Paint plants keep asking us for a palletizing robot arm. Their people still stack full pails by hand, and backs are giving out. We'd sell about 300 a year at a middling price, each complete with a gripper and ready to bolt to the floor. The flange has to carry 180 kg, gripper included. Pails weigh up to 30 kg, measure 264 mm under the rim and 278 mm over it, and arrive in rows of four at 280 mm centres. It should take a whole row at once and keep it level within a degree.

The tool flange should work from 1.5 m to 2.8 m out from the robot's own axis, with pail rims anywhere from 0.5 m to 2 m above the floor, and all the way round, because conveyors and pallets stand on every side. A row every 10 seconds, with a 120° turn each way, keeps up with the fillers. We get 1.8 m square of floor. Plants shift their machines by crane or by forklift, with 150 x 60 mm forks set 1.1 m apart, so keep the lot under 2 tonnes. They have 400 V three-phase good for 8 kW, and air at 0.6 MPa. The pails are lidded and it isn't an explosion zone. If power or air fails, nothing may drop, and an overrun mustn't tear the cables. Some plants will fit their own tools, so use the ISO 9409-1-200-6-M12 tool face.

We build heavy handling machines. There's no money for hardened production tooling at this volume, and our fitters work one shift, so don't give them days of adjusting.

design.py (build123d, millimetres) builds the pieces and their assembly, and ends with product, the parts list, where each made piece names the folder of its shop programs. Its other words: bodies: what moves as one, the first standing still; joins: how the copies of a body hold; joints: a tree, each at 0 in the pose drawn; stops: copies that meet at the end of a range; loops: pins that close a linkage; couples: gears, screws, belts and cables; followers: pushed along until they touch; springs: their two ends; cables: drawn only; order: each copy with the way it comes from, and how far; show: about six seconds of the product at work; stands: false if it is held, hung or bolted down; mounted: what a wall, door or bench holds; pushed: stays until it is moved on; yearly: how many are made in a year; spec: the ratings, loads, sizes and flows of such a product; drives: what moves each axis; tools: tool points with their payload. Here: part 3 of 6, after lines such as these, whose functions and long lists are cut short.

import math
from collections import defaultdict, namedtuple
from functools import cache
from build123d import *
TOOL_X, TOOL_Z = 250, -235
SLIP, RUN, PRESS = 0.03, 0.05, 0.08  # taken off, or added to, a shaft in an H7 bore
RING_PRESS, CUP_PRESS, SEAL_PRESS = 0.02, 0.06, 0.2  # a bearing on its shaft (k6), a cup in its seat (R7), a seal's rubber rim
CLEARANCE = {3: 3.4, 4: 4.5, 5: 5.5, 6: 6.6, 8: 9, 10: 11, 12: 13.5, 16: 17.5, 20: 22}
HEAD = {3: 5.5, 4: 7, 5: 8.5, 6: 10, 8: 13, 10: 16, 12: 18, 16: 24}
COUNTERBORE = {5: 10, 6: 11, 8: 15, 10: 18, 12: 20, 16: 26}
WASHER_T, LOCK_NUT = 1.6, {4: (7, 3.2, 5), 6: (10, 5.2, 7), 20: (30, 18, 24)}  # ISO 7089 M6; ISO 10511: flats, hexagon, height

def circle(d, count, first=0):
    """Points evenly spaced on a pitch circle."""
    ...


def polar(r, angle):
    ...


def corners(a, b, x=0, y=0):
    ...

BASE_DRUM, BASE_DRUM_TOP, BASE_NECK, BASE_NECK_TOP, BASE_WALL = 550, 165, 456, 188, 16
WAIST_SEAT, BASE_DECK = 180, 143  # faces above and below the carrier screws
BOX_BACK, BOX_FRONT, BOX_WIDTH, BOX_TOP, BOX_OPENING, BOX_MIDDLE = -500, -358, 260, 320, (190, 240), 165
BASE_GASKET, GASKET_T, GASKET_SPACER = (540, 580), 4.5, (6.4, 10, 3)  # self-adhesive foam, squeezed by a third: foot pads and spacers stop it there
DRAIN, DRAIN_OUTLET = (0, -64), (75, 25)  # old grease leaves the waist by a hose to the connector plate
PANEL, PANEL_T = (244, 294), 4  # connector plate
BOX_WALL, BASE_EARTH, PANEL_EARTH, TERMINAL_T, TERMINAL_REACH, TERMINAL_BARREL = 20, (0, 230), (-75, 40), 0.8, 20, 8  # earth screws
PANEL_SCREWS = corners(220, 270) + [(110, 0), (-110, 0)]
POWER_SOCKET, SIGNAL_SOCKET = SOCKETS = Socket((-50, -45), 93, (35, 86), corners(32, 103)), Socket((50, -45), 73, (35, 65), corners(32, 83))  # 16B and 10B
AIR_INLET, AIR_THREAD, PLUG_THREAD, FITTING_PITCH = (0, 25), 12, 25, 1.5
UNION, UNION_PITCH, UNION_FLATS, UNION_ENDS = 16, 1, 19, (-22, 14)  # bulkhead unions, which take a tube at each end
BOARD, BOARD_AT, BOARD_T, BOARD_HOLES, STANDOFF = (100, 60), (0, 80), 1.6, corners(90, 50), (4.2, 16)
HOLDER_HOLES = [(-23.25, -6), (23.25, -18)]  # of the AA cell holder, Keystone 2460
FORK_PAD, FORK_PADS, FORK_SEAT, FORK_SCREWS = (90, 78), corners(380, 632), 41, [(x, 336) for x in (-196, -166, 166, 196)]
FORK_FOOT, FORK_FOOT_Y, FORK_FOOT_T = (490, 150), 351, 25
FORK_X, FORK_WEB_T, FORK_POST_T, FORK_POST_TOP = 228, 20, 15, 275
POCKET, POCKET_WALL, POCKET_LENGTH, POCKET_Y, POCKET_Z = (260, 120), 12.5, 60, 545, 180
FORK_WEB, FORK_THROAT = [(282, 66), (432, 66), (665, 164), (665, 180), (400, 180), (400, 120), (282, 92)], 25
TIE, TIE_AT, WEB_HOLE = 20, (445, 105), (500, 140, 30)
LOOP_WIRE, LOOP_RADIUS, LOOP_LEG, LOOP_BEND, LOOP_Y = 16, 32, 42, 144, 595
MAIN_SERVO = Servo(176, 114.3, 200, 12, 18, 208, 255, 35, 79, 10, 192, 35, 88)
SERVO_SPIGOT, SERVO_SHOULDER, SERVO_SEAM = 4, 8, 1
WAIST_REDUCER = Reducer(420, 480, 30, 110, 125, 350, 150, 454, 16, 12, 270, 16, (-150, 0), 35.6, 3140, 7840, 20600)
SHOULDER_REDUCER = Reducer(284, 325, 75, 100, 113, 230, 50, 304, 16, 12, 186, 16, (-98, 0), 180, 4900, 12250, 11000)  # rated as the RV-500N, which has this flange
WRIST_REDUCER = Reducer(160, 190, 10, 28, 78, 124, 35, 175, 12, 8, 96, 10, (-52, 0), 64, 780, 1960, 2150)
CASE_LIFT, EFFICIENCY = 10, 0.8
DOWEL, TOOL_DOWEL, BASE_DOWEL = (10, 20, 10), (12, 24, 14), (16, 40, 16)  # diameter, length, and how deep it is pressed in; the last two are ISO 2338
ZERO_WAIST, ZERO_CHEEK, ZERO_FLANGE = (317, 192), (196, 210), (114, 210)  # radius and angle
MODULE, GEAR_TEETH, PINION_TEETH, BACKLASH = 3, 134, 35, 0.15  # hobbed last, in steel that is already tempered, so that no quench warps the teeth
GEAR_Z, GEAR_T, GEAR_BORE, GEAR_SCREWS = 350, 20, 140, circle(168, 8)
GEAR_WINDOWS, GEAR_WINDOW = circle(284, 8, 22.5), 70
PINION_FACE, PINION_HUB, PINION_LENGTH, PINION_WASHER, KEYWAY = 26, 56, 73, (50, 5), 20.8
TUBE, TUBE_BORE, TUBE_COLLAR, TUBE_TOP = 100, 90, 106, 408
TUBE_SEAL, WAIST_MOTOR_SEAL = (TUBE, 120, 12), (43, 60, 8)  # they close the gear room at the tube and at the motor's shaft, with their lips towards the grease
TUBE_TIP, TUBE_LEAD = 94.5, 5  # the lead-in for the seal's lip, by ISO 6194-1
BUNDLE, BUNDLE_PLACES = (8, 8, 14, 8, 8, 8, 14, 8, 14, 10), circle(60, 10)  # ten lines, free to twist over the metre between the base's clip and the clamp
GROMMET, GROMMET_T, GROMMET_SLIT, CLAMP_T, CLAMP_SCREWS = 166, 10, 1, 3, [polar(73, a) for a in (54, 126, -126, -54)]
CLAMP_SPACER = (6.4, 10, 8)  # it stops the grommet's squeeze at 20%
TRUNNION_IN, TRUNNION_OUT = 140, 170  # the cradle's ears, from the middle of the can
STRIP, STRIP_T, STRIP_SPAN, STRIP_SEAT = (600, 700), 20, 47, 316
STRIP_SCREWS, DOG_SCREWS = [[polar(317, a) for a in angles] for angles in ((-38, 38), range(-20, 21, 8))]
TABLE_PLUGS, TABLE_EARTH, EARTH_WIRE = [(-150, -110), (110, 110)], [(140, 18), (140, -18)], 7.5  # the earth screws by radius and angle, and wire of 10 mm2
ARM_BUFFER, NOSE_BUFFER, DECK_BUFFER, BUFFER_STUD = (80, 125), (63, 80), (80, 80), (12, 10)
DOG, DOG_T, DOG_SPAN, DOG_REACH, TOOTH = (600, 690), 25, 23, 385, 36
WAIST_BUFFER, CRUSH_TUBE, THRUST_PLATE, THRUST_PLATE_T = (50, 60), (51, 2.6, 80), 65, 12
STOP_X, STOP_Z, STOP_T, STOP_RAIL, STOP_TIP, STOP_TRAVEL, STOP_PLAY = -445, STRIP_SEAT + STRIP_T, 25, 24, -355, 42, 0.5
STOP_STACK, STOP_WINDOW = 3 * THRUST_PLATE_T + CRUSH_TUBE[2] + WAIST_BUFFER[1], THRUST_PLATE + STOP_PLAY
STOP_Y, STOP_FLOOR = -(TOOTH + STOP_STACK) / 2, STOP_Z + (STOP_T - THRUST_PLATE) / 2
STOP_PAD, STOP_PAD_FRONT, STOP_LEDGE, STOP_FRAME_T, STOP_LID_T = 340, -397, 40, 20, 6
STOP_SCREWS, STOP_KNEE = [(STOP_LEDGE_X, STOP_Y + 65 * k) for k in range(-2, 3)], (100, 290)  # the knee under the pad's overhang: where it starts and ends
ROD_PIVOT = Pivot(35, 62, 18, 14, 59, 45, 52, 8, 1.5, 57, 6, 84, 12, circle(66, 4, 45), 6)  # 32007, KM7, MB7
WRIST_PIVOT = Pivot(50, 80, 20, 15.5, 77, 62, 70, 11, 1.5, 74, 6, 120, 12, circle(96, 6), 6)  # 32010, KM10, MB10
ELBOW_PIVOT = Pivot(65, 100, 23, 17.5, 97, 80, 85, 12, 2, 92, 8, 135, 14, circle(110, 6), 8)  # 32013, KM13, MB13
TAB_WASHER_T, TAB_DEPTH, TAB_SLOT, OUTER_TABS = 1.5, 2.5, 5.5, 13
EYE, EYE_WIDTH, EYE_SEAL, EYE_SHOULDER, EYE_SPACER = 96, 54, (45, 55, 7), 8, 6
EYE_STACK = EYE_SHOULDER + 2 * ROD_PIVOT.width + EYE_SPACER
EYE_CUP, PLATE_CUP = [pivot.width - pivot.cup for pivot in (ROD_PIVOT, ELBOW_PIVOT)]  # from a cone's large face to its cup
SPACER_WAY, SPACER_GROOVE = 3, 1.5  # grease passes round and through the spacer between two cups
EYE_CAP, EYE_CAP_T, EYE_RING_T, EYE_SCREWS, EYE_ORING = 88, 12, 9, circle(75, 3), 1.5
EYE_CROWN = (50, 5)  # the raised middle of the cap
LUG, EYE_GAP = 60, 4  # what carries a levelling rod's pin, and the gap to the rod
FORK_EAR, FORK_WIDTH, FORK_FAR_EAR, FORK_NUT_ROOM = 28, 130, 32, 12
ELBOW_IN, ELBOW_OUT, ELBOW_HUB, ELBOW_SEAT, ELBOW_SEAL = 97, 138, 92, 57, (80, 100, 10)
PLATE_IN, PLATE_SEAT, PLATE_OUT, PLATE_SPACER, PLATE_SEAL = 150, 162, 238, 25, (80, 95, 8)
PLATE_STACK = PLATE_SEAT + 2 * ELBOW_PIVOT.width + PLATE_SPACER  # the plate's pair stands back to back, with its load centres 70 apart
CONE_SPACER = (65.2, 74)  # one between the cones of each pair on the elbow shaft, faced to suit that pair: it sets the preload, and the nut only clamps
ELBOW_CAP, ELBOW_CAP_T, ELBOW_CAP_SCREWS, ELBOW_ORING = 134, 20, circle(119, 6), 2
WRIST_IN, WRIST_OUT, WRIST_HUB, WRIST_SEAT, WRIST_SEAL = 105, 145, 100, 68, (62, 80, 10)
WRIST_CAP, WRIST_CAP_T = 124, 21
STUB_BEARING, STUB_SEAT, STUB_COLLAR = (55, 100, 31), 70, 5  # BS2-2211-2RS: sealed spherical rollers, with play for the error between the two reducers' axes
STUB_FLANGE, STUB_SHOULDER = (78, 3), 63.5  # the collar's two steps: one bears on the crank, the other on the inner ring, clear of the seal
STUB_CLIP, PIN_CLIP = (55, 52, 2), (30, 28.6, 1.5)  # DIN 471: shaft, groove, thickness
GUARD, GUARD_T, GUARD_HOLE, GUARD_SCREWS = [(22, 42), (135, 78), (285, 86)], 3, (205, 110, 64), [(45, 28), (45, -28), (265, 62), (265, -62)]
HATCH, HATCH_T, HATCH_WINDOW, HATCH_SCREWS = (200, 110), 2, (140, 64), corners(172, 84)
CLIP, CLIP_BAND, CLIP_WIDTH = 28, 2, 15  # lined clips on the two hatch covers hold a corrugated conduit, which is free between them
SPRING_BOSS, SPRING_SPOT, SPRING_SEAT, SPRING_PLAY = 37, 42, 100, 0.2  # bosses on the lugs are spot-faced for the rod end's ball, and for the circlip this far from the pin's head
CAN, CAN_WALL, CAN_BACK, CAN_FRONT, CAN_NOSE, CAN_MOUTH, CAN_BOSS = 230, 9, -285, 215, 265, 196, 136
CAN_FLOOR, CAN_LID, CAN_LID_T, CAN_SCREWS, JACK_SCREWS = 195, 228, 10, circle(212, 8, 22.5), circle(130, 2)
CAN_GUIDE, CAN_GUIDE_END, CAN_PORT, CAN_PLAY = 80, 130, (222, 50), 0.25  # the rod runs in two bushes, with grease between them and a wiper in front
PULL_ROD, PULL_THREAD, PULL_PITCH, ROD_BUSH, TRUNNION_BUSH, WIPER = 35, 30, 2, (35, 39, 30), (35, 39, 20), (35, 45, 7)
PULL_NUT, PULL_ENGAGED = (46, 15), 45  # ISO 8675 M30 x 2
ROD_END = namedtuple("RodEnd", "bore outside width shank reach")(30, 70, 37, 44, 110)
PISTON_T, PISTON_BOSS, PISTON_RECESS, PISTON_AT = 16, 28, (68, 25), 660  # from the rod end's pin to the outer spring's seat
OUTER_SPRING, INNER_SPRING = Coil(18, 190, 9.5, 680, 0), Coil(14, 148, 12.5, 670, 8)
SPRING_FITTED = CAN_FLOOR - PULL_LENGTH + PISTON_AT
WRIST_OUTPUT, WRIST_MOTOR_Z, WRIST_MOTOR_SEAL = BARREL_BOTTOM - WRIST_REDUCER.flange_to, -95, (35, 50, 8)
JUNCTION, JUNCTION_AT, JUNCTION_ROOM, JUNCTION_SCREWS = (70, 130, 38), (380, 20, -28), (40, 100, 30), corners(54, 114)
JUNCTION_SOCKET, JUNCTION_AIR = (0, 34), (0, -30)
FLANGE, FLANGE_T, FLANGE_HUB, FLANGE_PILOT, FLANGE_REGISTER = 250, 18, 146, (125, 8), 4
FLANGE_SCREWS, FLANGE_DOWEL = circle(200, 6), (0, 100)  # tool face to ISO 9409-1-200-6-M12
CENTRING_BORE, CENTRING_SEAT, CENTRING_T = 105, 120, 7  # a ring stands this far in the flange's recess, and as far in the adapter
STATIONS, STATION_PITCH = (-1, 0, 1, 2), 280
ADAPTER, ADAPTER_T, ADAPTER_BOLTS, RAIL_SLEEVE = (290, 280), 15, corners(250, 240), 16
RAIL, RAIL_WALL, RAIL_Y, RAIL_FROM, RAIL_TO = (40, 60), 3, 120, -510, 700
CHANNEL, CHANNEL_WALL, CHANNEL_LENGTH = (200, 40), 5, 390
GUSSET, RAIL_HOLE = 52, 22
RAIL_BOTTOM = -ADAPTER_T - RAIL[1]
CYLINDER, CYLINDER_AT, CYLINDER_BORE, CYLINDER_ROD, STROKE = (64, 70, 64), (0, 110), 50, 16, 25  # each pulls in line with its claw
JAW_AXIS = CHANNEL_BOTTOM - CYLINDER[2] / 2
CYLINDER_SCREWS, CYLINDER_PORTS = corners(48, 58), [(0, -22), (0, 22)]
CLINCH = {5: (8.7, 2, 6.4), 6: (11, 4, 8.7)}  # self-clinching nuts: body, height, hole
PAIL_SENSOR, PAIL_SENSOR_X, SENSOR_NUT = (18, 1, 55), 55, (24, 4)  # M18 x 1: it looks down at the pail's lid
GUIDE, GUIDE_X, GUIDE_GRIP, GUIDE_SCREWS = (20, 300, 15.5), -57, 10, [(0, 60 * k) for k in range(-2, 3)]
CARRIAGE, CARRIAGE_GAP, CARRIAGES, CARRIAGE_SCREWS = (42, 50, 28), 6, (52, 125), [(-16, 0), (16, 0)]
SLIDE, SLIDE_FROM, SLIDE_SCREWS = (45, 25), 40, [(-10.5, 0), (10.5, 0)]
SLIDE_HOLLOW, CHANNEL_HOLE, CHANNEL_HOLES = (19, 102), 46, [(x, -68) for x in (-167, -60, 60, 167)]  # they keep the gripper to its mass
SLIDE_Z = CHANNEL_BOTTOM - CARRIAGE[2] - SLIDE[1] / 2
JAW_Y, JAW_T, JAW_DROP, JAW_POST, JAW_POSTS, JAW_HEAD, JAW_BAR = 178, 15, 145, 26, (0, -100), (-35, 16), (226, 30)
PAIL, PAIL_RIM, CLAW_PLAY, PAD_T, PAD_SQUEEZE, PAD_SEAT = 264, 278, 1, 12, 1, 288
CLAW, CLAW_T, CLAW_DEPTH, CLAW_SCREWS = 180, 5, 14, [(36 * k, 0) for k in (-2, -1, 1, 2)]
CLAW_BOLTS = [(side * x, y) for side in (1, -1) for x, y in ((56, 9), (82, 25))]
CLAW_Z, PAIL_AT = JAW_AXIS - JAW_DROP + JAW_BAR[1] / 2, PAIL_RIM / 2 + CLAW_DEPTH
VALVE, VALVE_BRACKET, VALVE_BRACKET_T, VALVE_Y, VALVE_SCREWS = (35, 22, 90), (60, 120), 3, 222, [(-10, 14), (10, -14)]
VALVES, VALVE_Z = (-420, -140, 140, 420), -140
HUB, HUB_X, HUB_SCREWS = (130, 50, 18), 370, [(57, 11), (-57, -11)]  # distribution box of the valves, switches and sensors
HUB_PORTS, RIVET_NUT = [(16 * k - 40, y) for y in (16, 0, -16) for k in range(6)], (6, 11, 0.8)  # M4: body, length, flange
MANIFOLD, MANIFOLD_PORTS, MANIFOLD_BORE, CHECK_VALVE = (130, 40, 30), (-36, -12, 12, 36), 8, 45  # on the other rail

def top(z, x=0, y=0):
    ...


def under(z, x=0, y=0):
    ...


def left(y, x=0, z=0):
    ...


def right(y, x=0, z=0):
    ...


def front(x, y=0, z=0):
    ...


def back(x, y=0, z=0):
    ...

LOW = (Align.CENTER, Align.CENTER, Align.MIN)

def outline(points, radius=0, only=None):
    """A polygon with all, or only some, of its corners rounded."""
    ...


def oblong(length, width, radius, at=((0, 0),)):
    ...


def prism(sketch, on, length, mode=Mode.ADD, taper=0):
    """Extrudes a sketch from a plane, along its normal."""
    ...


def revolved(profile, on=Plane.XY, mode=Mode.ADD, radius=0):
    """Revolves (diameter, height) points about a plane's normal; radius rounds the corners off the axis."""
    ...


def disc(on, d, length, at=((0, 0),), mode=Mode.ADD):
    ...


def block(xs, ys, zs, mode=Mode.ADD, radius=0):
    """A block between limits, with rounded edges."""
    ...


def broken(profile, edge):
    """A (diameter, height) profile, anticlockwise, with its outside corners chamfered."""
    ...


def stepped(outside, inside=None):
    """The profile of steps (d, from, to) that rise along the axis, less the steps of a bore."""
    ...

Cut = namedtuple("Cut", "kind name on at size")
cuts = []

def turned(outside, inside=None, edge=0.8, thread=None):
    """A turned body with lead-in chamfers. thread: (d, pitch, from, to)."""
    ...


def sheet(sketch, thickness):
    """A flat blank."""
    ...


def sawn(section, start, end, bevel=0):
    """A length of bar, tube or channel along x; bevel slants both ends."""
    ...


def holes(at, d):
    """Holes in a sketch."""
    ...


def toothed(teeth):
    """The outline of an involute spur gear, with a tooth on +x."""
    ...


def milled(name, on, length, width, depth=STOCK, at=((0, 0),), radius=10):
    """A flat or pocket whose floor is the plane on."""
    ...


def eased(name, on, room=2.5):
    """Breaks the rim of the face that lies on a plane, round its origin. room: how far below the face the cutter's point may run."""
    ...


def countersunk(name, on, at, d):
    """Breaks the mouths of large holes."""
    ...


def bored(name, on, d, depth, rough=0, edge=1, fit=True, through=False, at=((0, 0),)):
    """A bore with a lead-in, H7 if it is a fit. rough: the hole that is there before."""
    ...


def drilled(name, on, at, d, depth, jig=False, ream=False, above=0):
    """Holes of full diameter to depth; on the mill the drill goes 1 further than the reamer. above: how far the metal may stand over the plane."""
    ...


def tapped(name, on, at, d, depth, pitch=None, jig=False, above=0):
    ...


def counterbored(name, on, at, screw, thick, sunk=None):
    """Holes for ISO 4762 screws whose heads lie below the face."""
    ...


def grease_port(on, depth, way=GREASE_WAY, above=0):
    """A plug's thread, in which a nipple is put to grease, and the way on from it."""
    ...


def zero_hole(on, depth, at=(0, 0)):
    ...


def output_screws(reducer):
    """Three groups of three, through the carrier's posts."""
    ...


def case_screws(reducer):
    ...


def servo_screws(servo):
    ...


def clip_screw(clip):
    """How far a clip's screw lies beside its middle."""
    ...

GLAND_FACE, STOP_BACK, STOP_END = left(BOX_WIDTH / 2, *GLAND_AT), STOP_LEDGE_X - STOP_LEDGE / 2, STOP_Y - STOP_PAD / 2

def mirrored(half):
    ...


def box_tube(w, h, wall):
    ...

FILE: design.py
# ---- Fork brackets
def make_fork_foot():
    with BuildPart() as foot:
        with BuildSketch(mode=Mode.PRIVATE) as blank:
            add(oblong(*FORK_FOOT, 6, [(0, FORK_FOOT_Y)]))
            holes([(0, 0)], BASE_DRUM + 40)
        sheet(blank.sketch, FORK_FOOT_T)
        for on in (top(FORK_FOOT_T), under(0)):
            eased("outline", on)
        drilled("screw holes", top(FORK_FOOT_T), FORK_SCREWS, CLEARANCE[16], FORK_FOOT_T + 1, jig=True)
    return foot.part


def make_fork_web():
    with BuildPart() as web:
        with BuildSketch(mode=Mode.PRIVATE) as blank:
            add(outline(FORK_WEB, FORK_THROAT, [FORK_WEB[-2]]))
            holes([WEB_HOLE[:2]], WEB_HOLE[2])
        sheet(blank.sketch, FORK_WEB_T)
        for on in (top(FORK_WEB_T), under(0)):
            eased("outline", on)
    return web.part


def make_fork_post():
    """It stands astride the web, against the pocket's inner wall."""
    foot, side, slot = FORK_SEAT + FORK_FOOT_T, POCKET_LENGTH / 2, FORK_WEB_T / 2 + 0.3
    half = [(slot, POCKET_Z), (slot, foot), (side, foot), (side, FORK_POST_TOP)]
    with BuildPart() as post:
        sheet(outline(half + [(-x, z) for x, z in half[::-1]]), FORK_POST_T)
    return post.part


def make_fork_pocket():
    with BuildPart() as pocket:
        sawn(box_tube(*POCKET, POCKET_WALL), -POCKET_LENGTH / 2, POCKET_LENGTH / 2)
    return pocket.part


def make_fork_tie():
    with BuildPart() as tie:
        sawn({"type": "round", "d": TIE}, FORK_WEB_T / 2 - FORK_X, FORK_X - FORK_WEB_T / 2)
    return tie.part


LOOP_HEADING = polar(1, LOOP_BEND / 2)
LOOP_START = -LOOP_RADIUS * LOOP_HEADING[1] - LOOP_LEG * LOOP_HEADING[0], LOOP_WIRE / 2 * LOOP_HEADING[0]


def make_lifting_loop():
    knee = Vector(LOOP_START) + Vector(LOOP_HEADING) * LOOP_LEG
    with BuildPart() as loop:
        with BuildLine() as path:
            Line(LOOP_START, knee)
            JernArc(knee, LOOP_HEADING, LOOP_RADIUS, -LOOP_BEND)
            Line((-knee.X, knee.Y), (-LOOP_START[0], LOOP_START[1]))
        with BuildSketch(Plane((*LOOP_START, 0), z_dir=(*LOOP_HEADING, 0))):
            Circle(LOOP_WIRE / 2)
        sweep(path=path.line)
    return loop.part


# ---- Connector box
def make_gasket():
    with BuildPart() as gasket:
        with BuildSketch(mode=Mode.PRIVATE) as blank:
            RectangleRounded(*PANEL, 10)
            RectangleRounded(*BOX_OPENING, 12, mode=Mode.SUBTRACT)
            holes(PANEL_SCREWS, GASKET_SPACER[1] + 0.5)
        sheet(blank.sketch, GASKET_T)
    return gasket.part


def make_base_gasket():
    with BuildPart() as gasket:
        with BuildSketch(mode=Mode.PRIVATE) as blank:
            Circle(BASE_GASKET[1] / 2)
            holes([(0, 0)], BASE_GASKET[0])
        sheet(blank.sketch, GASKET_T)
    return gasket.part


BOARD_POSTS = [(BOARD_AT[0] + x, BOARD_AT[1] + y) for x, y in BOARD_HOLES]
SOCKET_HOLES = [(socket.at[0] + u, socket.at[1] + v) for socket in SOCKETS for u, v in socket.screws]


def make_connector_plate():
    with BuildPart() as plate:
        with BuildSketch(mode=Mode.PRIVATE) as blank:
            RectangleRounded(*PANEL, 10)
            for socket in SOCKETS:
                add(oblong(*socket.cutout, 3, [socket.at]), mode=Mode.SUBTRACT)
            holes(PANEL_SCREWS, CLEARANCE[6])
            holes([AIR_INLET, DRAIN_OUTLET], UNION + 0.5)
        sheet(blank.sketch, PANEL_T)
        tapped("socket screws", top(PANEL_T), SOCKET_HOLES, 4, PANEL_T + 2, jig=True)
        tapped("earth screw", top(PANEL_T), [PANEL_EARTH], 6, PANEL_T + 2, jig=True)
        drilled("standoffs", top(PANEL_T), BOARD_POSTS, STANDOFF[0], PANEL_T + 1, jig=True, ream=True)
    return plate.part


def make_battery_board():
    with BuildPart() as board:
        with BuildSketch():
            Rectangle(*BOARD)
            holes(BOARD_HOLES, 3.2)
            holes(HOLDER_HOLES, 2.6)
        extrude(amount=BOARD_T)
    return board.part


# ---- Waist
def make_cable_tube():
    length = TUBE_TOP - WAIST_SEAT
    with BuildPart() as tube:
        turned([(TUBE + PRESS, BASE_DECK - WAIST_SEAT, 0), (TUBE_COLLAR, 0, 6), (TUBE, 6, length - TUBE_LEAD), (TUBE_TIP, length)], [(TUBE_BORE, BASE_DECK - WAIST_SEAT, length)], 1.5)
    return tube.part


def make_cable_grommet():
    """Slit from each outer hole to the rim, so that the lines go in with their plugs on. The earth wire is threaded through the middle."""
    with BuildPart() as grommet:
        with BuildSketch(mode=Mode.PRIVATE) as blank:
            Circle(GROMMET / 2)
            for at, d in zip(BUNDLE_PLACES, BUNDLE):
                holes([at], d)
            holes([(0, 0)], EARTH_WIRE)
            with PolarLocations(BUNDLE_PLACES[0][0], len(BUNDLE)):
                Rectangle(GROMMET, GROMMET_SLIT, align=(Align.MIN, Align.CENTER), mode=Mode.SUBTRACT)
            holes(CLAMP_SCREWS, CLAMP_SPACER[1] + 0.5)
        sheet(blank.sketch, GROMMET_T)
    return grommet.part


def make_clamp_ring():
    with BuildPart() as clamp:
        with BuildSketch(mode=Mode.PRIVATE) as blank:
            Circle(GROMMET / 2)
            holes([(0, 0)], TUBE_BORE)
            holes(CLAMP_SCREWS, CLEARANCE[6])
        sheet(blank.sketch, CLAMP_T)
    return clamp.part


def make_centre_gear():
    with BuildPart() as gear:
        with BuildSketch(mode=Mode.PRIVATE) as blank:
            Circle(MODULE * (GEAR_TEETH + 2) / 2)
            holes([(0, 0)], GEAR_BORE - 4)
            holes(GEAR_WINDOWS, GEAR_WINDOW)
        sheet(blank.sketch, GEAR_T)
        drilled("screw holes", top(GEAR_T), GEAR_SCREWS, CLEARANCE[8], GEAR_T + 1, jig=True)
        bored("register", top(GEAR_T), GEAR_BORE, GEAR_T, rough=GEAR_BORE - 4, edge=0, through=True)
        prism(toothed(GEAR_TEETH), top(-1), GEAR_T + 2, Mode.INTERSECT)
    return gear.part


def make_pinion():
    with BuildPart() as pinion:
        turned([(MODULE * (PINION_TEETH + 2), 0, PINION_FACE), (PINION_HUB, PINION_FACE, PINION_LENGTH)], [(MAIN_SERVO.shaft, 0, PINION_LENGTH)])
        block((0, KEYWAY), (-MAIN_SERVO.key / 2, MAIN_SERVO.key / 2), (0, PINION_LENGTH), Mode.SUBTRACT)
        prism(toothed(PINION_TEETH), top(-1), PINION_LENGTH + 2, Mode.INTERSECT)
    return pinion.part


def make_pinion_washer():
    with BuildPart() as washer:
        with BuildSketch(mode=Mode.PRIVATE) as blank:
            Circle(PINION_WASHER[0] / 2)
            holes([(0, 0)], CLEARANCE[12])
        sheet(blank.sketch, PINION_WASHER[1])
    return washer.part


def make_cam_strip():
    with BuildPart() as strip:
        with BuildSketch(mode=Mode.PRIVATE) as blank:
            Circle(STRIP[1] / 2)
            holes([(0, 0)], STRIP[0])
            Polygon((0, 0), polar(2 * STRIP[1], -STRIP_SPAN), polar(2 * STRIP[1], STRIP_SPAN), align=None, mode=Mode.INTERSECT)
            fillet(blank.vertices(), 8)
        sheet(blank.sketch, STRIP_T)
        drilled("dog screws", top(STRIP_T), DOG_SCREWS, CLEARANCE[12], STRIP_T + 1, jig=True)
        tapped("strip screws", under(0), STRIP_SCREWS, 12, STRIP_T + 4, jig=True)
    return strip.part


def make_stop_dog():
    with BuildPart() as dog:
        with BuildSketch(mode=Mode.PRIVATE) as blank:
            Circle(DOG[1] / 2)
            Polygon((0, 0), polar(DOG[1], -DOG_SPAN), polar(DOG[1], DOG_SPAN), align=None, mode=Mode.INTERSECT)
            Rectangle(DOG_REACH, TOOTH, align=(Align.MIN, Align.CENTER))
            holes([(0, 0)], DOG[0])
            fillet(blank.vertices(), 4)
        sheet(blank.sketch, DOG_T)
        tapped("screws", under(0), DOG_SCREWS, 12, DOG_T + 4, jig=True)
    return dog.part


def make_stop_slide():
    """Its tooth is in line with the left end of its window."""
    with BuildPart() as slide:
        with BuildSketch(mode=Mode.PRIVATE) as blank:
            Rectangle(STOP_WINDOW + 2 * STOP_RAIL, STOP_STACK + 2 * TOOTH)
            with Locations((0, -STOP_Y)):
                Rectangle(STOP_TIP - STOP_X, TOOTH, align=(Align.MIN, Align.CENTER))
            fillet(blank.vertices(), 3)
            Rectangle(STOP_WINDOW, STOP_STACK, mode=Mode.SUBTRACT)
        sheet(blank.sketch, STOP_T)
    return slide.part


def stop_cover(thickness, window):
    with BuildPart() as cover:
        with BuildSketch(mode=Mode.PRIVATE) as blank:
            edge = STOP_X + STOP_WINDOW / 2 + STOP_RAIL
            add(oblong(edge - STOP_BACK, STOP_PAD, 14, [((edge + STOP_BACK) / 2, STOP_Y)]))
            if window:
                add(outline(corners(STOP_WINDOW, STOP_STACK + 2 * STOP_TRAVEL, STOP_X, STOP_Y)), mode=Mode.SUBTRACT)
        sheet(blank.sketch, thickness)
        drilled("screw holes", top(thickness), STOP_SCREWS, CLEARANCE[16], thickness + 1, jig=True)
    return cover.part


def make_stop_frame():
    return stop_cover(STOP_FRAME_T, True)


def make_stop_lid():
    return stop_cover(STOP_LID_T, False)


def make_thrust_plate():
    with BuildPart() as plate:
        sheet(oblong(THRUST_PLATE, THRUST_PLATE, 3), THRUST_PLATE_T)
        tapped("buffer stud", top(THRUST_PLATE_T), [(0, 0)], BUFFER_STUD[0], THRUST_PLATE_T + 4, jig=True)
    return plate.part


def make_crush_tube():
    d, wall, length = CRUSH_TUBE
    with BuildPart() as tube:
        sawn({"type": "tube", "d": d, "wall": wall}, 0, length)
    return tube.part


# ---- Shafts and pins. z = 0 is the face of the flange that bears
def flanged_shaft(pivot, shoulder, washer, end):
    """shoulder: where the first bearing stands; washer: where the tab washer lies."""
    with BuildPart() as shaft:
        turned([(pivot.bore, -end, -shoulder), (pivot.track - SLIP, -shoulder, 0), (pivot.flange, 0, pivot.flange_t)], edge=1,
               thread=[(pivot.bore, pivot.pitch, -end, 1 - washer)])
        counterbored("flange screws", top(pivot.flange_t), pivot.screws, pivot.screw, pivot.flange_t)
        slot = pivot.tab + 1
        milled("slot for the washer's tab", under(1 - washer), 2 * slot, slot, end - washer + 1, [(pivot.bore / 2 - TAB_SLOT + slot, 0)], slot / 2)
    return shaft.part


def ring(bore, outside, length):
    with BuildPart() as sleeve:
        turned([(outside, 0, length)], [(bore, 0, length)], 0.6)
    return sleeve.part


ROD_EYE, FORK_EYE = LUG + EYE_GAP, FORK_EAR + EYE_GAP  # from a pin's flange to the rod
FORK_WASHER = FORK_WIDTH - FORK_NUT_ROOM - 1
ELBOW_SLEEVE, WRIST_SLEEVE = ELBOW_SEAT + ELBOW_PIVOT.width, WRIST_SEAT + WRIST_PIVOT.width
WRIST_WASHER = WRIST_OUT + 0.5


def make_rod_pin():
    return flanged_shaft(ROD_PIVOT, ROD_EYE + EYE_SHOULDER, ROD_EYE + EYE_STACK, ROD_EYE + EYE_STACK + 11)


def make_fork_pin():
    return flanged_shaft(ROD_PIVOT, FORK_EYE + EYE_SHOULDER, FORK_WASHER, FORK_WIDTH - 1)


def make_elbow_shaft():
    return flanged_shaft(ELBOW_PIVOT, ELBOW_OUT - ELBOW_SLEEVE, ELBOW_OUT + PLATE_STACK, ELBOW_OUT + PLATE_STACK + 16)


def make_wrist_shaft():
    return flanged_shaft(WRIST_PIVOT, WRIST_OUT - WRIST_SLEEVE, WRIST_OUT + WRIST_WASHER, WRIST_OUT + WRIST_WASHER + 14.5)


def make_fork_bush():
    return ring(ROD_PIVOT.bore + SLIP, ROD_PIVOT.track - SLIP, FORK_WASHER - FORK_EYE - EYE_STACK)


def make_elbow_sleeve():
    return ring(ELBOW_PIVOT.bore + SLIP, ELBOW_PIVOT.track - SLIP, PLATE_SEAT - ELBOW_SLEEVE)


def make_wrist_sleeve():
    return ring(WRIST_PIVOT.bore + SLIP, WRIST_PIVOT.track - SLIP, WRIST_WASHER - WRIST_SLEEVE)


def make_forearm_spacer():
    return ring(*CONE_SPACER, 2 * ELBOW_SEAT)


def make_cone_spacer():
    return ring(*CONE_SPACER, PLATE_SPACER)


def cup_spacer(bore, pivot, length):
    outside = pivot.outside - 0.2
    with BuildPart() as spacer:
        turned([(outside, 0, length)], [(bore, 0, length)], 0.3)
        clip_groove((outside, outside - 2 * SPACER_GROOVE, SPACER_WAY), (length - SPACER_WAY - 0.1) / 2, "grease groove")
        drilled("grease ways", front(outside / 2, 0, length / 2), [(0, 0)], SPACER_WAY - 0.5, (outside - bore) / 2 + 1, jig=True)
    return spacer.part


def make_eye_spacer():
    return cup_spacer(53, ROD_PIVOT, EYE_SPACER)


def make_plate_spacer():
    return cup_spacer(90, ELBOW_PIVOT, PLATE_SPACER)


def eye_lid(thick, floor):
    """Its spigot reaches past cone and tab washer to the outer cup."""
    spigot, crown = EYE_STACK - EYE_CUP - EYE_WIDTH, thick + EYE_CROWN[1]
    with BuildPart() as cap:
        turned([(ROD_PIVOT.outside - CUP_PRESS - SLIP, spigot, 0), (EYE_CAP, 0, thick)] + [(EYE_CROWN[0], thick, crown)] * bool(floor),
               [(ROD_PIVOT.cage, spigot, -1), (EYE_SEAL[1], -1, thick - floor)] + [(0, thick - floor, crown)] * bool(floor), 0.3)
        counterbored("screws", top(thick), EYE_SCREWS, 5, thick)
    return cap.part


def make_eye_cap():
    return eye_lid(EYE_CAP_T, 4)


def make_eye_ring():
    return eye_lid(EYE_RING_T, 0)


def make_elbow_cap():
    spigot = PLATE_STACK - PLATE_CUP - PLATE_OUT
    with BuildPart() as cap:
        turned([(ELBOW_PIVOT.outside - CUP_PRESS - SLIP, spigot, 0), (ELBOW_CAP, 0, ELBOW_CAP_T)],
               [(ELBOW_PIVOT.cage, spigot, -2), (ELBOW_PIVOT.nut + 6, -2, ELBOW_CAP_T - 6), (0, ELBOW_CAP_T - 6, ELBOW_CAP_T)], 0.3)
        counterbored("screws", top(ELBOW_CAP_T), ELBOW_CAP_SCREWS, 6, ELBOW_CAP_T)
    return cap.part


def make_wrist_cap():
    with BuildPart() as cap:
        turned([(WRIST_CAP, 0, WRIST_CAP_T)], [(WRIST_PIVOT.nut + 6, 0, WRIST_CAP_T - 4), (0, WRIST_CAP_T - 4, WRIST_CAP_T)], 2)
        counterbored("screws", top(WRIST_CAP_T), WRIST_PIVOT.screws, 6, WRIST_CAP_T)
    return cap.part


def clip_groove(clip, z, name="circlip groove"):
    """A turned groove that lies from z up."""
    shaft, groove, thick = clip
    revolved(stepped([(shaft + 2, z, z + thick + 0.1)], [(groove, z, z + thick + 0.1)]), mode=Mode.SUBTRACT)
    cuts.append(Cut("groove", name, Plane.XY, [(0, 0)], dict(d=groove, shaft=shaft, z=z, width=thick + 0.1)))


STUB_END = STUB_COLLAR + STUB_BEARING[2]


def make_crank_stub():
    with BuildPart() as stub:
        turned([(STUB_SEAT + PRESS, -32, 0), (STUB_FLANGE[0], 0, STUB_FLANGE[1]), (STUB_SHOULDER, STUB_FLANGE[1], STUB_COLLAR),
                (STUB_BEARING[0] + RING_PRESS, STUB_COLLAR, STUB_END + 7)], edge=1)
        clip_groove(STUB_CLIP, STUB_END)
    return stub.part


# ---- Balancer
TRUNNION_SHOULDER = TRUNNION_OUT - CAN_BOSS - CAN_PLAY
SPRING_PIN_GRIP = SPRING_SEAT + 0.5
PISTON_FLOOR = PISTON_RECESS[1] - PISTON_T
PULL_FRONT, PULL_BACK = PULL_ENGAGED - ROD_END.reach, PISTON_FLOOR - PISTON_AT - 2 * PULL_NUT[1] - 3  # the rod's ends, from the rod end's pin
PULL_STEPS = PISTON_BOSS - PISTON_AT, -ROD_END.reach - PULL_NUT[1] - 8


def make_trunnion():
    with BuildPart() as pin:
        turned([(TRUNNION_BUSH[0] - RUN, -TRUNNION_SHOULDER - TRUNNION_BUSH[2], -TRUNNION_SHOULDER), (ROD_PIVOT.track - SLIP, -TRUNNION_SHOULDER, 0),
                (ROD_PIVOT.flange, 0, ROD_PIVOT.flange_t)], edge=1)
        counterbored("flange screws", top(ROD_PIVOT.flange_t), ROD_PIVOT.screws, ROD_PIVOT.screw, ROD_PIVOT.flange_t)
        grease_port(top(ROD_PIVOT.flange_t), ROD_PIVOT.flange_t + TRUNNION_SHOULDER + TRUNNION_BUSH[2] + 1)
    return pin.part


def make_spring_pin():
    with BuildPart() as pin:
        turned([(ROD_END.bore - SLIP, -SPRING_PIN_GRIP - 6, 0), (ROD_END.bore + 10, 0, 6)], edge=1)
        clip_groove(PIN_CLIP, -SPRING_PIN_GRIP - PIN_CLIP[2] - 0.1)
    return pin.part


def make_pull_rod():
    rear, fore = PULL_STEPS
    with BuildPart() as pull:
        turned([(PULL_THREAD, PULL_BACK, rear), (PULL_ROD - RUN, rear, fore), (PULL_THREAD, fore, PULL_FRONT)], edge=1.5,
               thread=[(PULL_THREAD, PULL_PITCH, PULL_BACK, rear - 14), (PULL_THREAD, PULL_PITCH, PULL_FRONT, fore + 4)])
    return pull.part


def make_piston():
    """A step centres each spring; the two nuts lie in the recess."""
    outer, inner = [coil.outer - 2 * coil.wire - 2 for coil in (OUTER_SPRING, INNER_SPRING)]
    with BuildPart() as piston:
        turned([(OUTER_SPRING.outer - 4, -PISTON_T, 0), (outer, 0, INNER_SPRING.seat), (inner, INNER_SPRING.seat, PISTON_BOSS)],
               [(PISTON_RECESS[0], -PISTON_T, PISTON_FLOOR), (PULL_THREAD + 0.1, PISTON_FLOOR, PISTON_BOSS)], 1)
    return piston.part


def spring(coil):
    length = SPRING_FITTED - coil.seat
    with BuildPart() as wound:
        revolved(stepped([(coil.outer, 0, length)], [(coil.outer - 2 * coil.wire, 0, length)]))
    return wound.part


def make_balancer_spring():
    return spring(OUTER_SPRING)


def make_inner_spring():
    return spring(INNER_SPRING)


def make_can_lid():
    """It holds the springs' preload while the balancer is off the robot. The can breathes through the holes for the jacking screws."""
    with BuildPart() as lid:
        with BuildSketch(mode=Mode.PRIVATE) as blank:
            Circle(CAN_LID / 2)
        sheet(blank.sketch, CAN_LID_T)
        drilled("screw holes", top(CAN_LID_T), CAN_SCREWS, CLEARANCE[6], CAN_LID_T + 1, jig=True)
        tapped("jacking screws", top(CAN_LID_T), JACK_SCREWS, 12, CAN_LID_T + 4, jig=True)
    return lid.part


# ---- Covers
def make_hatch_cover():
    with BuildPart() as cover:
        with BuildSketch(mode=Mode.PRIVATE) as blank:
            RectangleRounded(*HATCH, 14)
            holes([*HATCH_SCREWS, (0, -clip_screw(CLIP))], CLEARANCE[6])
        sheet(blank.sketch, HATCH_T)
    return cover.part


def make_cable_guard():
    with BuildPart() as guard:
        with BuildSketch(mode=Mode.PRIVATE) as blank:
            add(outline(mirrored(GUARD)[::-1], 8))
            add(oblong(*GUARD_HOLE[1:], 30, [(GUARD_HOLE[0] - 15, 0)]), mode=Mode.SUBTRACT)
            holes(GUARD_SCREWS, CLEARANCE[6])
        sheet(blank.sketch, GUARD_T)
    return guard.part


def make_junction_box():
    length, width, high = JUNCTION
    with BuildPart() as box:
        prism(oblong(length, width, 8), top(0), high)
        milled("room", under(JUNCTION_ROOM[2]), *JUNCTION_ROOM, radius=9)
        counterbored("screws", top(high), JUNCTION_SCREWS, 5, high, 12)
        tapped("socket", top(high), [JUNCTION_SOCKET], PLUG_THREAD, high - JUNCTION_ROOM[2] + 3, FITTING_PITCH)
        tapped("air union", top(high), [JUNCTION_AIR], UNION, high - JUNCTION_ROOM[2] + 3, UNION_PITCH)
    return box.part


# ---- Tool flange and gripper
FLANGE_SEAT = WRIST_OUTPUT - TOOL_Z


def make_tool_flange():
    high = FLANGE_SEAT + FLANGE_REGISTER
    with BuildPart() as flange:
        turned([(FLANGE, 0, FLANGE_T), (FLANGE_HUB, FLANGE_T, high)],
               [(FLANGE_PILOT[0], 0, FLANGE_PILOT[1]), (0, FLANGE_PILOT[1], FLANGE_SEAT), (WRIST_REDUCER.output, FLANGE_SEAT, high)], 1)
        counterbored("carrier screws", under(FLANGE_PILOT[1]), output_screws(WRIST_REDUCER), 10, FLANGE_SEAT - FLANGE_PILOT[1])
        drilled("carrier dowel", top(FLANGE_SEAT), [WRIST_REDUCER.dowel], DOWEL[0], DOWEL[2], jig=True, ream=True)
        grease_port(under(FLANGE_PILOT[1]), FLANGE_SEAT - FLANGE_PILOT[1] + 1)
        zero_hole(top(FLANGE_T), FLANGE_T + 1, polar(*ZERO_FLANGE))
        tapped("tool screws", under(0), FLANGE_SCREWS, 12, FLANGE_T + 4, jig=True)
        drilled("dowel hole", under(0), [FLANGE_DOWEL], TOOL_DOWEL[0], TOOL_DOWEL[2], ream=True)
    return flange.part


def make_adapter():
    """Drawn upside down: z = 0 lies on the tool face."""
    with BuildPart() as adapter:
        with BuildSketch(mode=Mode.PRIVATE) as blank:
            RectangleRounded(*ADAPTER, 12)
            holes([(0, 0)], CENTRING_BORE)
            holes([*FLANGE_SCREWS, polar(ZERO_FLANGE[0], -ZERO_FLANGE[1])], CLEARANCE[12])
        sheet(blank.sketch, ADAPTER_T)
        tapped("frame bolts", top(ADAPTER_T), ADAPTER_BOLTS, 10, ADAPTER_T + 3, jig=True)
        bored("seat of the centring ring", under(0), CENTRING_SEAT, CENTRING_T + 1, rough=CENTRING_BORE, edge=0.5)
        drilled("dowel hole, blind so that the dowel is captive", under(0), [(FLANGE_DOWEL[0], -FLANGE_DOWEL[1])], TOOL_DOWEL[0] + 0.05, TOOL_DOWEL[1] - TOOL_DOWEL[2] + 0.5, ream=True)
    return adapter.part


def make_centring_ring():
    with BuildPart() as spigot:
        turned([(FLANGE_PILOT[0] - SLIP, -CENTRING_T, 0), (CENTRING_SEAT + PRESS, 0, CENTRING_T)], [(CENTRING_BORE, -CENTRING_T, CENTRING_T)])
    return spigot.part


def make_rail():
    with BuildPart() as rail:
        sawn(box_tube(*RAIL, RAIL_WALL), RAIL_FROM, RAIL_TO)
        drilled("frame bolts", top(RAIL[1] / 2), [(x, 0) for x, y in ADAPTER_BOLTS if y > 0], CLEARANCE[10], RAIL[1] + 1, jig=True)
        drilled("sleeve holes", under(-RAIL[1] / 2), [(x, 0) for x, y in ADAPTER_BOLTS if y > 0], RAIL_SLEEVE + 0.5, RAIL_WALL + 1, jig=True)
        drilled("side holes", left(RAIL[0] / 2), [(k * STATION_PITCH, 0) for k in STATIONS], RAIL_HOLE, RAIL[0] + 1, jig=True)
        drilled("rivet nuts", top(RAIL[1] / 2, HUB_X), HUB_SCREWS, RIVET_NUT[0], RAIL_WALL + 1, jig=True)
    return rail.part


def make_rail_sleeve():
    """It keeps a frame bolt from crushing the rail."""
    with BuildPart() as sleeve:
        sawn({"type": "tube", "d": RAIL_SLEEVE, "wall": (RAIL_SLEEVE - CLEARANCE[10]) / 2}, 0, RAIL[1] - RAIL_WALL)
    return sleeve.part


def make_end_bar():
    with BuildPart() as bar:
        sawn(box_tube(*RAIL, RAIL_WALL), RAIL[0] / 2 - RAIL_Y, RAIL_Y - RAIL[0] / 2)
    return bar.part


CHANNEL_NUTS = {6: [(side * (CYLINDER_AT[1] + v), -side * (CYLINDER_AT[0] + u)) for side in (1, -1) for u, v in CYLINDER_SCREWS], 5: [(y, -GUIDE_X) for _, y in GUIDE_SCREWS]}

def make_channel():
    with BuildPart() as channel:
        sawn({"type": "channel", "w": CHANNEL[0], "h": CHANNEL[1], "wall": CHANNEL_WALL}, -CHANNEL_LENGTH / 2, CHANNEL_LENGTH / 2)
        for d, at in CHANNEL_NUTS.items():
            drilled("clinch nuts", top(CHANNEL_WALL), at, CLINCH[d][2], CHANNEL_WALL + 1, jig=True)
        drilled("pail sensor", top(CHANNEL_WALL), [(0, -PAIL_SENSOR_X)], PAIL_SENSOR[0] + 0.5, CHANNEL_WALL + 1, jig=True)
        drilled("lightening holes", top(CHANNEL_WALL), CHANNEL_HOLES, CHANNEL_HOLE, CHANNEL_WALL + 1, jig=True)
        eased("underside", under(0))
        countersunk("lightening holes", under(0), [(x, -y) for x, y in CHANNEL_HOLES], CHANNEL_HOLE)
        for side in (1, -1):
            eased("tip of the leg", top(CHANNEL[1], 0, side * CHANNEL[0] / 2))
    return channel.part


def make_gusset():
    with BuildPart() as gusset:
        sheet(outline([(0, 0), (GUSSET, 0), (GUSSET, 5), (5, GUSSET), (0, GUSSET)]), CHANNEL_WALL)
    return gusset.part


BRACKET_REACH, BRACKET_BEND = VALVE_Y - RAIL_Y - RAIL[0] / 2, 4
BRACKET_TOP = RAIL_BOTTOM + 10


def make_valve_bracket():
    """Drawn upside down: the leg that is welded to the rail lies on z = 0."""
    (width, drop), t = VALVE_BRACKET, VALVE_BRACKET_T
    with BuildPart() as bracket:
        with BuildSketch(Plane.XZ) as side:
            Polygon((0, 0), (BRACKET_REACH, 0), (BRACKET_REACH, drop), (BRACKET_REACH - t, drop), (BRACKET_REACH - t, t), (0, t), align=None)
            fillet(side.vertices().sort_by_distance((BRACKET_REACH, 0))[0], BRACKET_BEND + t)
            fillet(side.vertices().sort_by_distance((BRACKET_REACH - t, t))[0], BRACKET_BEND)
        extrude(amount=width / 2, both=True)
        drilled("valve screws", front(BRACKET_REACH, 0, BRACKET_TOP - VALVE_Z), VALVE_SCREWS, CLEARANCE[4], t + 1, jig=True)
    return bracket.part


def make_jaw():
    """x along the gripper, y up from the cylinder's axis."""
    lo, hi = min(JAW_POSTS) - JAW_POST / 2, max(JAW_POSTS) + JAW_POST / 2
    bar = JAW_BAR[1] - JAW_DROP
    with BuildPart() as jaw:
        with BuildSketch(mode=Mode.PRIVATE) as blank:
            add(outline([(lo, -JAW_DROP), (lo + JAW_BAR[0], -JAW_DROP), (lo + JAW_BAR[0], bar), (hi, bar), (hi, JAW_HEAD[1]), (lo, JAW_HEAD[1])], 6))
            add(outline([(lo + JAW_POST, bar), (hi - JAW_POST, bar), (hi - JAW_POST, JAW_HEAD[0]), (lo + JAW_POST, JAW_HEAD[0])], 6), mode=Mode.SUBTRACT)
        sheet(blank.sketch, JAW_T)
        drilled("rod and slide screws", top(JAW_T), [(0, 0), *[(GUIDE_X + x, SLIDE_Z - JAW_AXIS) for x, _ in SLIDE_SCREWS]], CLEARANCE[10], JAW_T + 1, jig=True)
        drilled("claw screws", top(JAW_T, 0, CLAW_Z - JAW_AXIS), CLAW_SCREWS, CLEARANCE[5], JAW_T + 1, jig=True)
    return jaw.part


def make_jaw_slide():
    """x is the way in which the jaw opens."""
    with BuildPart() as slide:
        sawn({"type": "rect", "w": SLIDE[0], "h": SLIDE[1]}, SLIDE_FROM, JAW_Y)
        drilled("carriage screws", top(SLIDE[1] / 2), [(y, x) for y in CARRIAGES for x, _ in CARRIAGE_SCREWS], CLEARANCE[5], SLIDE[1] + 1, jig=True)
        tapped("jaw screws", front(JAW_Y), SLIDE_SCREWS, 10, 22, jig=True)
        drilled("hollow", back(SLIDE_FROM), [(0, 0)], *SLIDE_HOLLOW, jig=True)
    return slide.part


def crescent(d):
    """From the jaw's face to a circle round the pail; y points to the pail."""
    with BuildSketch() as blank:
        Rectangle(CLAW, PAIL_AT - math.sqrt(d ** 2 - (CLAW - 12) ** 2) / 2, align=(Align.CENTER, Align.MIN))
        holes([(0, PAIL_AT)], d)
    return blank.sketch


def make_claw_back():
    with BuildPart() as core:
        sheet(crescent(PAD_SEAT), PAD_T)
        drilled("claw screws", top(PAD_T), CLAW_BOLTS, CLEARANCE[5], PAD_T + 1, jig=True)
        tapped("jaw screws", right(0, 0, PAD_T / 2), CLAW_SCREWS, 5, 12, jig=True)
    return core.part


def make_claw():
    with BuildPart() as claw:
        sheet(crescent(PAIL + 2 * CLAW_PLAY), CLAW_T)
        drilled("screw holes", top(CLAW_T), CLAW_BOLTS, CLEARANCE[5], CLAW_T + 1, jig=True)
    return claw.part


def make_upper_claw():
    with BuildPart() as claw:
        sheet(crescent(PAIL + 2 * CLAW_PLAY), CLAW_T)
        tapped("screws", top(CLAW_T), CLAW_BOLTS, 5, CLAW_T + 2, jig=True)
    return claw.part


def make_claw_pad():
    with BuildPart() as pad:
        with BuildSketch(mode=Mode.PRIVATE) as blank:
            add(crescent(PAIL_RIM - 2 * PAD_SQUEEZE))
            with Locations((0, PAIL_AT)):
                Circle(PAD_SEAT / 2, mode=Mode.INTERSECT)
            Rectangle(CLAW - 16, PAIL_AT, mode=Mode.INTERSECT)
        sheet(blank.sketch, PAD_T)
    return pad.part


def make_air_manifold():
    length, width, high = MANIFOLD
    with BuildPart() as manifold:
        sawn({"type": "rect", "w": width, "h": high}, -length / 2, length / 2)
        tapped("inlet", front(length / 2), [(0, 0)], AIR_THREAD, 14, FITTING_PITCH, jig=True)
        tapped("pressure switch", back(-length / 2), [(0, 0)], AIR_THREAD, 14, FITTING_PITCH, jig=True)
        for end in (front(length / 2), back(-length / 2)):
            drilled("gallery", end, [(0, 0)], MANIFOLD_BORE, length / 2 + 1, jig=True)
        tapped("outlets", left(width / 2), [(x, 0) for x in MANIFOLD_PORTS], AIR_THREAD, 14, FITTING_PITCH, jig=True)
        drilled("screws", top(high / 2), HUB_SCREWS, CLEARANCE[4], high + 1, jig=True)
    return manifold.part


# ---- Bought: servo motors. z = 0 is the flange's face, and the shaft points to -z
def servo_rooms(servo):
    """Stator bore, stator's outside, and the heights at which stator, brake and encoder begin."""
    return 0.5 * servo.square, 0.86 * servo.square, servo.flange + 14, servo.body - 58, servo.body + 4


def power_outlet(servo):
    return 0, servo.lead, servo.body - 54


def encoder_outlet(servo):
    return 0, servo.square / 2 + 22, (servo.body + servo.length) / 2


def make_servo_housing(servo):
    bore, stator, first, brake, encoder = servo_rooms(servo)
    journal, race, notch = servo.shaft + 8, servo.shaft + 40, 2 * (servo.square / 2 - servo.pitch / 8 ** 0.5 + servo.screw)
    with BuildPart() as housing:
        section = oblong(servo.square, servo.square, 8)
        prism(section, top(0), servo.body)
        for seam in (first, brake):  # between flange, stator frame and brake housing
            prism(section - oblong(servo.square - 2 * SERVO_SEAM, servo.square - 2 * SERVO_SEAM, 8), top(seam), SERVO_SEAM, Mode.SUBTRACT)
        prism(oblong(2 * notch, 2 * notch, servo.screw, corners(servo.square + notch, servo.square + notch)), top(servo.flange), servo.body, Mode.SUBTRACT)
        revolved(broken(stepped([(servo.spigot - SLIP, -SERVO_SPIGOT, 0)]), 0.8))
        revolved([(0, servo.body), (0.84 * servo.square, servo.body), (0.8 * servo.square, servo.length), (0, servo.length)], radius=7)
        revolved(stepped([(journal + 1, -SERVO_SPIGOT, 8), (race, 8, 24), (journal + 6, 24, first - 4), (stator, first - 4, brake + 32), (journal + 6, brake + 32, brake + 36),
                          (race, brake + 36, brake + 52), (journal + 1, brake + 52, encoder), (bore, encoder, servo.length - 5)]), mode=Mode.SUBTRACT)
        disc(top(0), CLEARANCE[servo.screw], servo.flange, servo_screws(servo), Mode.SUBTRACT)
        if servo is MAIN_SERVO:  # its flange comes with the seat for a shaft seal
            _, recess, depth = WAIST_MOTOR_SEAL
            revolved([(0, 0), (recess + 1, 0), (recess, 1), (recess, depth), (0, depth)], top(-SERVO_SPIGOT), mode=Mode.SUBTRACT)
        # Sunk screws of the encoder's cap
        disc(top(servo.length), HEAD[4] + 2, -5, circle(0.62 * servo.square, 4, 45), Mode.SUBTRACT)
        disc(top(servo.length - 5), HEAD[4], 4, circle(0.62 * servo.square, 4, 45))
        # Angled power plug, and encoder plug
        x, y, z = power_outlet(servo)
        revolved(stepped([(50, 0, 12), (38, 12, (y - servo.square / 2) * 0.5 + 8), (30, (y - servo.square / 2) * 0.5 + 8, y - servo.square / 2 + 15)]), left(servo.square / 2, 0, z + 28))
        disc(top(z, x, y), 27, 30)
        x, y, z = encoder_outlet(servo)
        disc(left(y, x, z), 20, 0.38 * servo.square - y)
    return housing.part


def make_servo_stator(servo):
    bore, stator, first, brake, _ = servo_rooms(servo)
    with BuildPart() as winding:
        revolved(stepped([(stator - 14, first, first + 14), (stator, first + 14, brake - 18), (stator - 14, brake - 18, brake - 4)], [(bore, first, brake - 4)]))
    return winding.part


def make_servo_rotor(servo):
    bore, _, first, brake, encoder = servo_rooms(servo)
    journal = servo.shaft + 8
    with BuildPart() as rotor:
        revolved(broken(stepped([(servo.shaft, -servo.reach, -SERVO_SHOULDER), (journal, -SERVO_SHOULDER, 24), (journal + 4, 24, first + 14), (bore - 1.5, first + 14, brake - 18),
                                 (journal + 4, brake - 18, brake + 36), (journal, brake + 36, brake + 54), (12, brake + 54, encoder + 16)]), 0.8))
        prism(oblong(servo.reach - 20, servo.key, servo.key), Plane((0, 0, -servo.reach / 2 - 4), (0, 0, 1), (1, 0, 0)), servo.shaft / 2 + 0.3 * servo.key)
        disc(top(-servo.reach), servo.screw, 2.4 * servo.screw, mode=Mode.SUBTRACT)
    return rotor.part


def make_servo_bearing(servo):
    with BuildPart() as bearing:
        revolved(broken(stepped([(servo.shaft + 40, 0, 16)], [(servo.shaft + 8.05, 0, 16)]), 1))
    return bearing.part


def make_servo_brake(servo):
    _, stator, _, brake, _ = servo_rooms(servo)
    with BuildPart() as magnet:
        revolved(stepped([(stator - 12, brake, brake + 6), (stator - 30, brake + 6, brake + 10), (stator - 6, brake + 10, brake + 32)], [(servo.shaft + 12.4, brake, brake + 32)]))
    return magnet.part


def make_servo_encoder(servo):
    encoder = servo_rooms(servo)[4]
    with BuildPart() as head:
        revolved(stepped([(servo.shaft + 22, encoder, encoder + 4), (46, encoder + 4, encoder + 24)], [(12.1, encoder, encoder + 18), (0, encoder + 18, encoder + 24)]))
    return head.part


# ---- Bought: cycloidal reducers, whose teeth aren't drawn. z = 0 is the carrier's output face
def reducer_rooms(reducer):
    """The main bearings' outside and width, the heights between which the discs lie, and the crankshafts' pitch radius."""
    return round(reducer.output + 0.62 * (reducer.body - reducer.output)), round(0.14 * reducer.length), round(0.4 * reducer.length), round(0.68 * reducer.length), 0.3 * reducer.output


def posts(reducer, play=0):
    with BuildSketch() as sketch:
        for angle in (0, 120, 240):
            SlotArc(Edge.make_three_point_arc(*[polar(reducer.output_pitch / 2, angle + a) for a in (-23, 0, 23)]), 1.7 * reducer.output_screw + 2 * play)
    return sketch.sketch


def crank_places(reducer):
    return circle(2 * reducer_rooms(reducer)[4], 3, 60)


def make_reducer_case(reducer):
    race, width, low, high, _ = reducer_rooms(reducer)
    outside = [(reducer.body - SLIP, CASE_LIFT, reducer.flange_from), (reducer.flange, reducer.flange_from, reducer.flange_to), (reducer.body - SLIP, reducer.flange_to, reducer.length)]
    with BuildPart() as case:
        revolved(broken(stepped([s for s in outside if s[2] > s[1]], [(race, CASE_LIFT, low), (race - 8, low, high), (race, high, reducer.length)]), 0.8))
        revolved(stepped([(reducer.body + 1, reducer.flange_to + 4, reducer.flange_to + 7.6)], [(reducer.body - 4, reducer.flange_to + 4, reducer.flange_to + 7.6)]), mode=Mode.SUBTRACT)
        disc(top(reducer.flange_from), CLEARANCE[reducer.screw], reducer.flange_to - reducer.flange_from, case_screws(reducer), Mode.SUBTRACT)
    return case.part


CARRIER_GRIP, PLANET_T, INPUT_FLOOR, INPUT_BEARING, OUTPUT_SEAL = 95, 11, 10, (176, 20, 36), 9


def make_reducer_carrier(reducer):
    _, _, low, high, radius = reducer_rooms(reducer)
    with BuildPart() as carrier:
        revolved(broken(stepped([(reducer.output - SLIP, 0, low)], [(reducer.hollow, 0, low)]), 0.8))
        revolved(stepped([(reducer.output - SLIP, high, reducer.length - PLANET_T - 1)], [(reducer.hollow, high, reducer.length - PLANET_T - 1)]))
        prism(posts(reducer), top(low), high - low)
        disc(top(6), 0.1 * reducer.output, reducer.length, crank_places(reducer), Mode.SUBTRACT)
        disc(top(0), DOWEL[0] + SLIP, DOWEL[1] - DOWEL[2] + 1, [reducer.dowel], Mode.SUBTRACT)
        if reducer is WAIST_REDUCER:
            disc(top(INPUT_BEARING[1] - 0.05), INPUT_BEARING[0] + 0.06, INPUT_BEARING[2] - INPUT_BEARING[1] + 0.1, mode=Mode.SUBTRACT)
        if reducer is SHOULDER_REDUCER:
            disc(top(0), CLEARANCE[16], reducer.length, output_screws(reducer), Mode.SUBTRACT)
            disc(top(CARRIER_GRIP), COUNTERBORE[16], reducer.length, output_screws(reducer), Mode.SUBTRACT)
        else:
            disc(top(0), reducer.output_screw, 2.2 * reducer.output_screw, output_screws(reducer), Mode.SUBTRACT)
    return carrier.part


def make_reducer_bearing(reducer):
    race, width, *_ = reducer_rooms(reducer)
    with BuildPart() as bearing:
        revolved(broken(stepped([(race - 0.06, 0, width)], [(reducer.output - SLIP, 0, width)]), 0.8))
    return bearing.part


def make_reducer_disc(reducer):
    race, _, low, high, _ = reducer_rooms(reducer)
    with BuildPart() as cycloid:
        with BuildSketch():
            Circle(race / 2 - 4.5)
            holes([(0, 0)], reducer.hollow)
            holes(crank_places(reducer), 0.14 * reducer.output)
            add(posts(reducer, 1), mode=Mode.SUBTRACT)
        extrude(amount=(high - low) / 2 - 0.5)
    return cycloid.part


def make_reducer_crank(reducer):
    _, _, low, high, radius = reducer_rooms(reducer)
    with BuildPart() as crank:
        revolved(stepped([(0.1 * reducer.output, 6, low), (0.14 * reducer.output, low, high), (0.1 * reducer.output, high, reducer.length - PLANET_T),
                          (2 * radius - reducer.hollow, reducer.length - PLANET_T, reducer.length)]))
    return crank.part


def make_reducer_o_ring(reducer):
    with BuildPart() as seal:
        with Locations((0, 0, reducer.flange_to + 5.8)):
            Torus((reducer.body - 1.5) / 2, 1.25)
    return seal.part


def make_reducer_seal(reducer):
    return make_lip_seal(reducer.output, reducer_rooms(reducer)[0], OUTPUT_SEAL)


def make_reducer_input(reducer, servo):
    """The input gear, keyed and screwed to the motor's shaft. z = 0 is the motor's flange."""
    start, end = -servo.reach - 2, -SERVO_SHOULDER
    with BuildPart() as shaft:
        revolved(broken(stepped([(reducer.hollow - 0.1, start - INPUT_FLOOR, end)], [(CLEARANCE[servo.screw], start - INPUT_FLOOR, start), (servo.shaft + SLIP, start, end)]), 0.8))
        block((0, servo.shaft / 2 + 0.3 * servo.key + 0.3), (-servo.key / 2, servo.key / 2), (start, end), Mode.SUBTRACT)
    return shaft.part


def make_waist_input():
    reducer, seat = WAIST_REDUCER, GEAR_Z - WAIST_SEAT
    with BuildPart() as shaft:
        revolved(broken(stepped([INPUT_BEARING, (reducer.hollow - 0.1, INPUT_BEARING[2], seat - 20), (190, seat - 20, seat), (GEAR_BORE - SLIP, seat, seat + 12)], [(TUBE_COLLAR + 4, INPUT_BEARING[1], seat + 12)]), 0.8))
        disc(top(seat - 20), 8, 20, GEAR_SCREWS, Mode.SUBTRACT)
    return shaft.part


# ---- Bought: bearings, seals and small parts
def raceway(pivot, play=0):
    section = pivot.outside - pivot.bore
    return [(pivot.bore + 0.52 * section + play, 0), (pivot.bore + 0.84 * section + play, pivot.cup)]


def make_cone(pivot):
    with BuildPart() as cone:
        revolved(broken([(pivot.bore, pivot.width), (pivot.bore, 0), *raceway(pivot), (pivot.track + 4, pivot.cup + 1), (pivot.track + 4, pivot.width)], 0.6))
    return cone.part


def make_cup(pivot):
    with BuildPart() as cup:
        revolved(broken([(pivot.outside, 0), (pivot.outside, pivot.cup), *raceway(pivot, 0.06)[::-1]], 0.3))
    return cup.part


def make_tab_washer(pivot):
    """DIN 5406, drawn before one of its outer tabs is bent into the nut"""
    with BuildPart() as washer:
        with BuildSketch():
            Circle((pivot.bore + pivot.nut) / 4)
            with PolarLocations(pivot.washer / 2, OUTER_TABS):
                Rectangle((pivot.washer - pivot.bore) / 2 - 2, pivot.tab - 1, align=(Align.MAX, Align.CENTER))
            holes([(0, 0)], pivot.bore + 0.2)
            with Locations((pivot.bore / 2, 0)):
                Rectangle(2 * TAB_DEPTH, pivot.tab)
        extrude(amount=TAB_WASHER_T)
    return washer.part


def make_slotted_nut(pivot):
    with BuildPart() as nut:
        revolved(broken(stepped([(pivot.nut, 0, pivot.nut_t)], [(pivot.bore, 0, pivot.nut_t)]), 0.8))
        with PolarLocations(pivot.nut / 2, 4):
            Box(5, 6, pivot.nut_t, align=LOW, mode=Mode.SUBTRACT)
    return nut.part


def make_plain_ring(bore, outside, width, edge=0.5):
    with BuildPart() as bush:
        profile = stepped([(outside, 0, width)], [(bore, 0, width)])
        revolved(broken(profile, edge) if edge else profile)
    return bush.part


def make_lip_seal(bore, seat, width):
    outside = seat + SEAL_PRESS
    with BuildPart() as seal:
        revolved([(outside, 0), (outside, width), (bore + 1, width), (bore - 0.4, 0.3 * width), (bore + 2, 0.2 * width), (bore + 3.5, width - 1.5), (outside - 3, width - 1.5), (outside - 3, 0)])
    return seal.part


def make_circlip(clip):
    shaft, groove, thick = clip
    with BuildPart() as washer:
        with BuildSketch():
            Circle(0.57 * shaft)
            holes([(0, 0)], groove)
            Rectangle(shaft, 4, align=(Align.MIN, Align.CENTER), mode=Mode.SUBTRACT)
        extrude(amount=thick)
    return washer.part


def make_o_ring(bore, cord):
    with BuildPart() as seal:
        Torus((bore + cord) / 2, cord / 2)
    return seal.part


def hexagon(flats, z, high, mode=Mode.ADD):
    with BuildSketch() as sketch:
        RegularPolygon(flats / 2, 6, major_radius=False)
    prism(sketch.sketch, top(z), high, mode)


def make_socket_screw(d, length):
    with BuildPart() as screw:
        revolved([(0, -length), (d - 1, -length), (d, 0.5 - length), (d, 0), (HEAD[d], 0), (HEAD[d], 0.9 * d), (0.88 * HEAD[d], d), (0, d)])
        hexagon(round(0.83 * d), 0.45 * d, d, Mode.SUBTRACT)
    return screw.part


def make_button_screw(length):
    with BuildPart() as screw:
        revolved([(0, -length), (5, -length), (6, 0.5 - length), (6, 0), (10.5, 0), (10.5, 0.5), (8.6, 2), (5.2, 3.2), (0, 3.2)])
        hexagon(4, 1.2, 3, Mode.SUBTRACT)
    return screw.part


def make_foot_bolt():
    with BuildPart() as bolt:
        revolved([(0, -90), (18.8, -90), (20, -89.4), (20, 0), (0, 0)])
        hexagon(30, 0, 12.5)
    return bolt.part


def make_thin_nut(d, flats, high):
    with BuildPart() as nut:
        hexagon(flats, 0, high)
        disc(top(0), d, high, mode=Mode.SUBTRACT)
    return nut.part


def make_lock_nut(d):
    flats, steel, high = LOCK_NUT[d]
    with BuildPart() as nut:
        hexagon(flats, 0, steel)
        revolved([(0, steel), (0.94 * flats, steel), (0.8 * flats, high), (0, high)])
        disc(top(0), d, high, mode=Mode.SUBTRACT)
    return nut.part


def make_rivet_nut():
    """The bulge that setting raises behind the wall is left out"""
    body, length, flange = RIVET_NUT
    with BuildPart() as nut:
        revolved(stepped([(body, -length, 0), (1.5 * body, 0, flange)], [(4, -length, flange)]))
    return nut.part
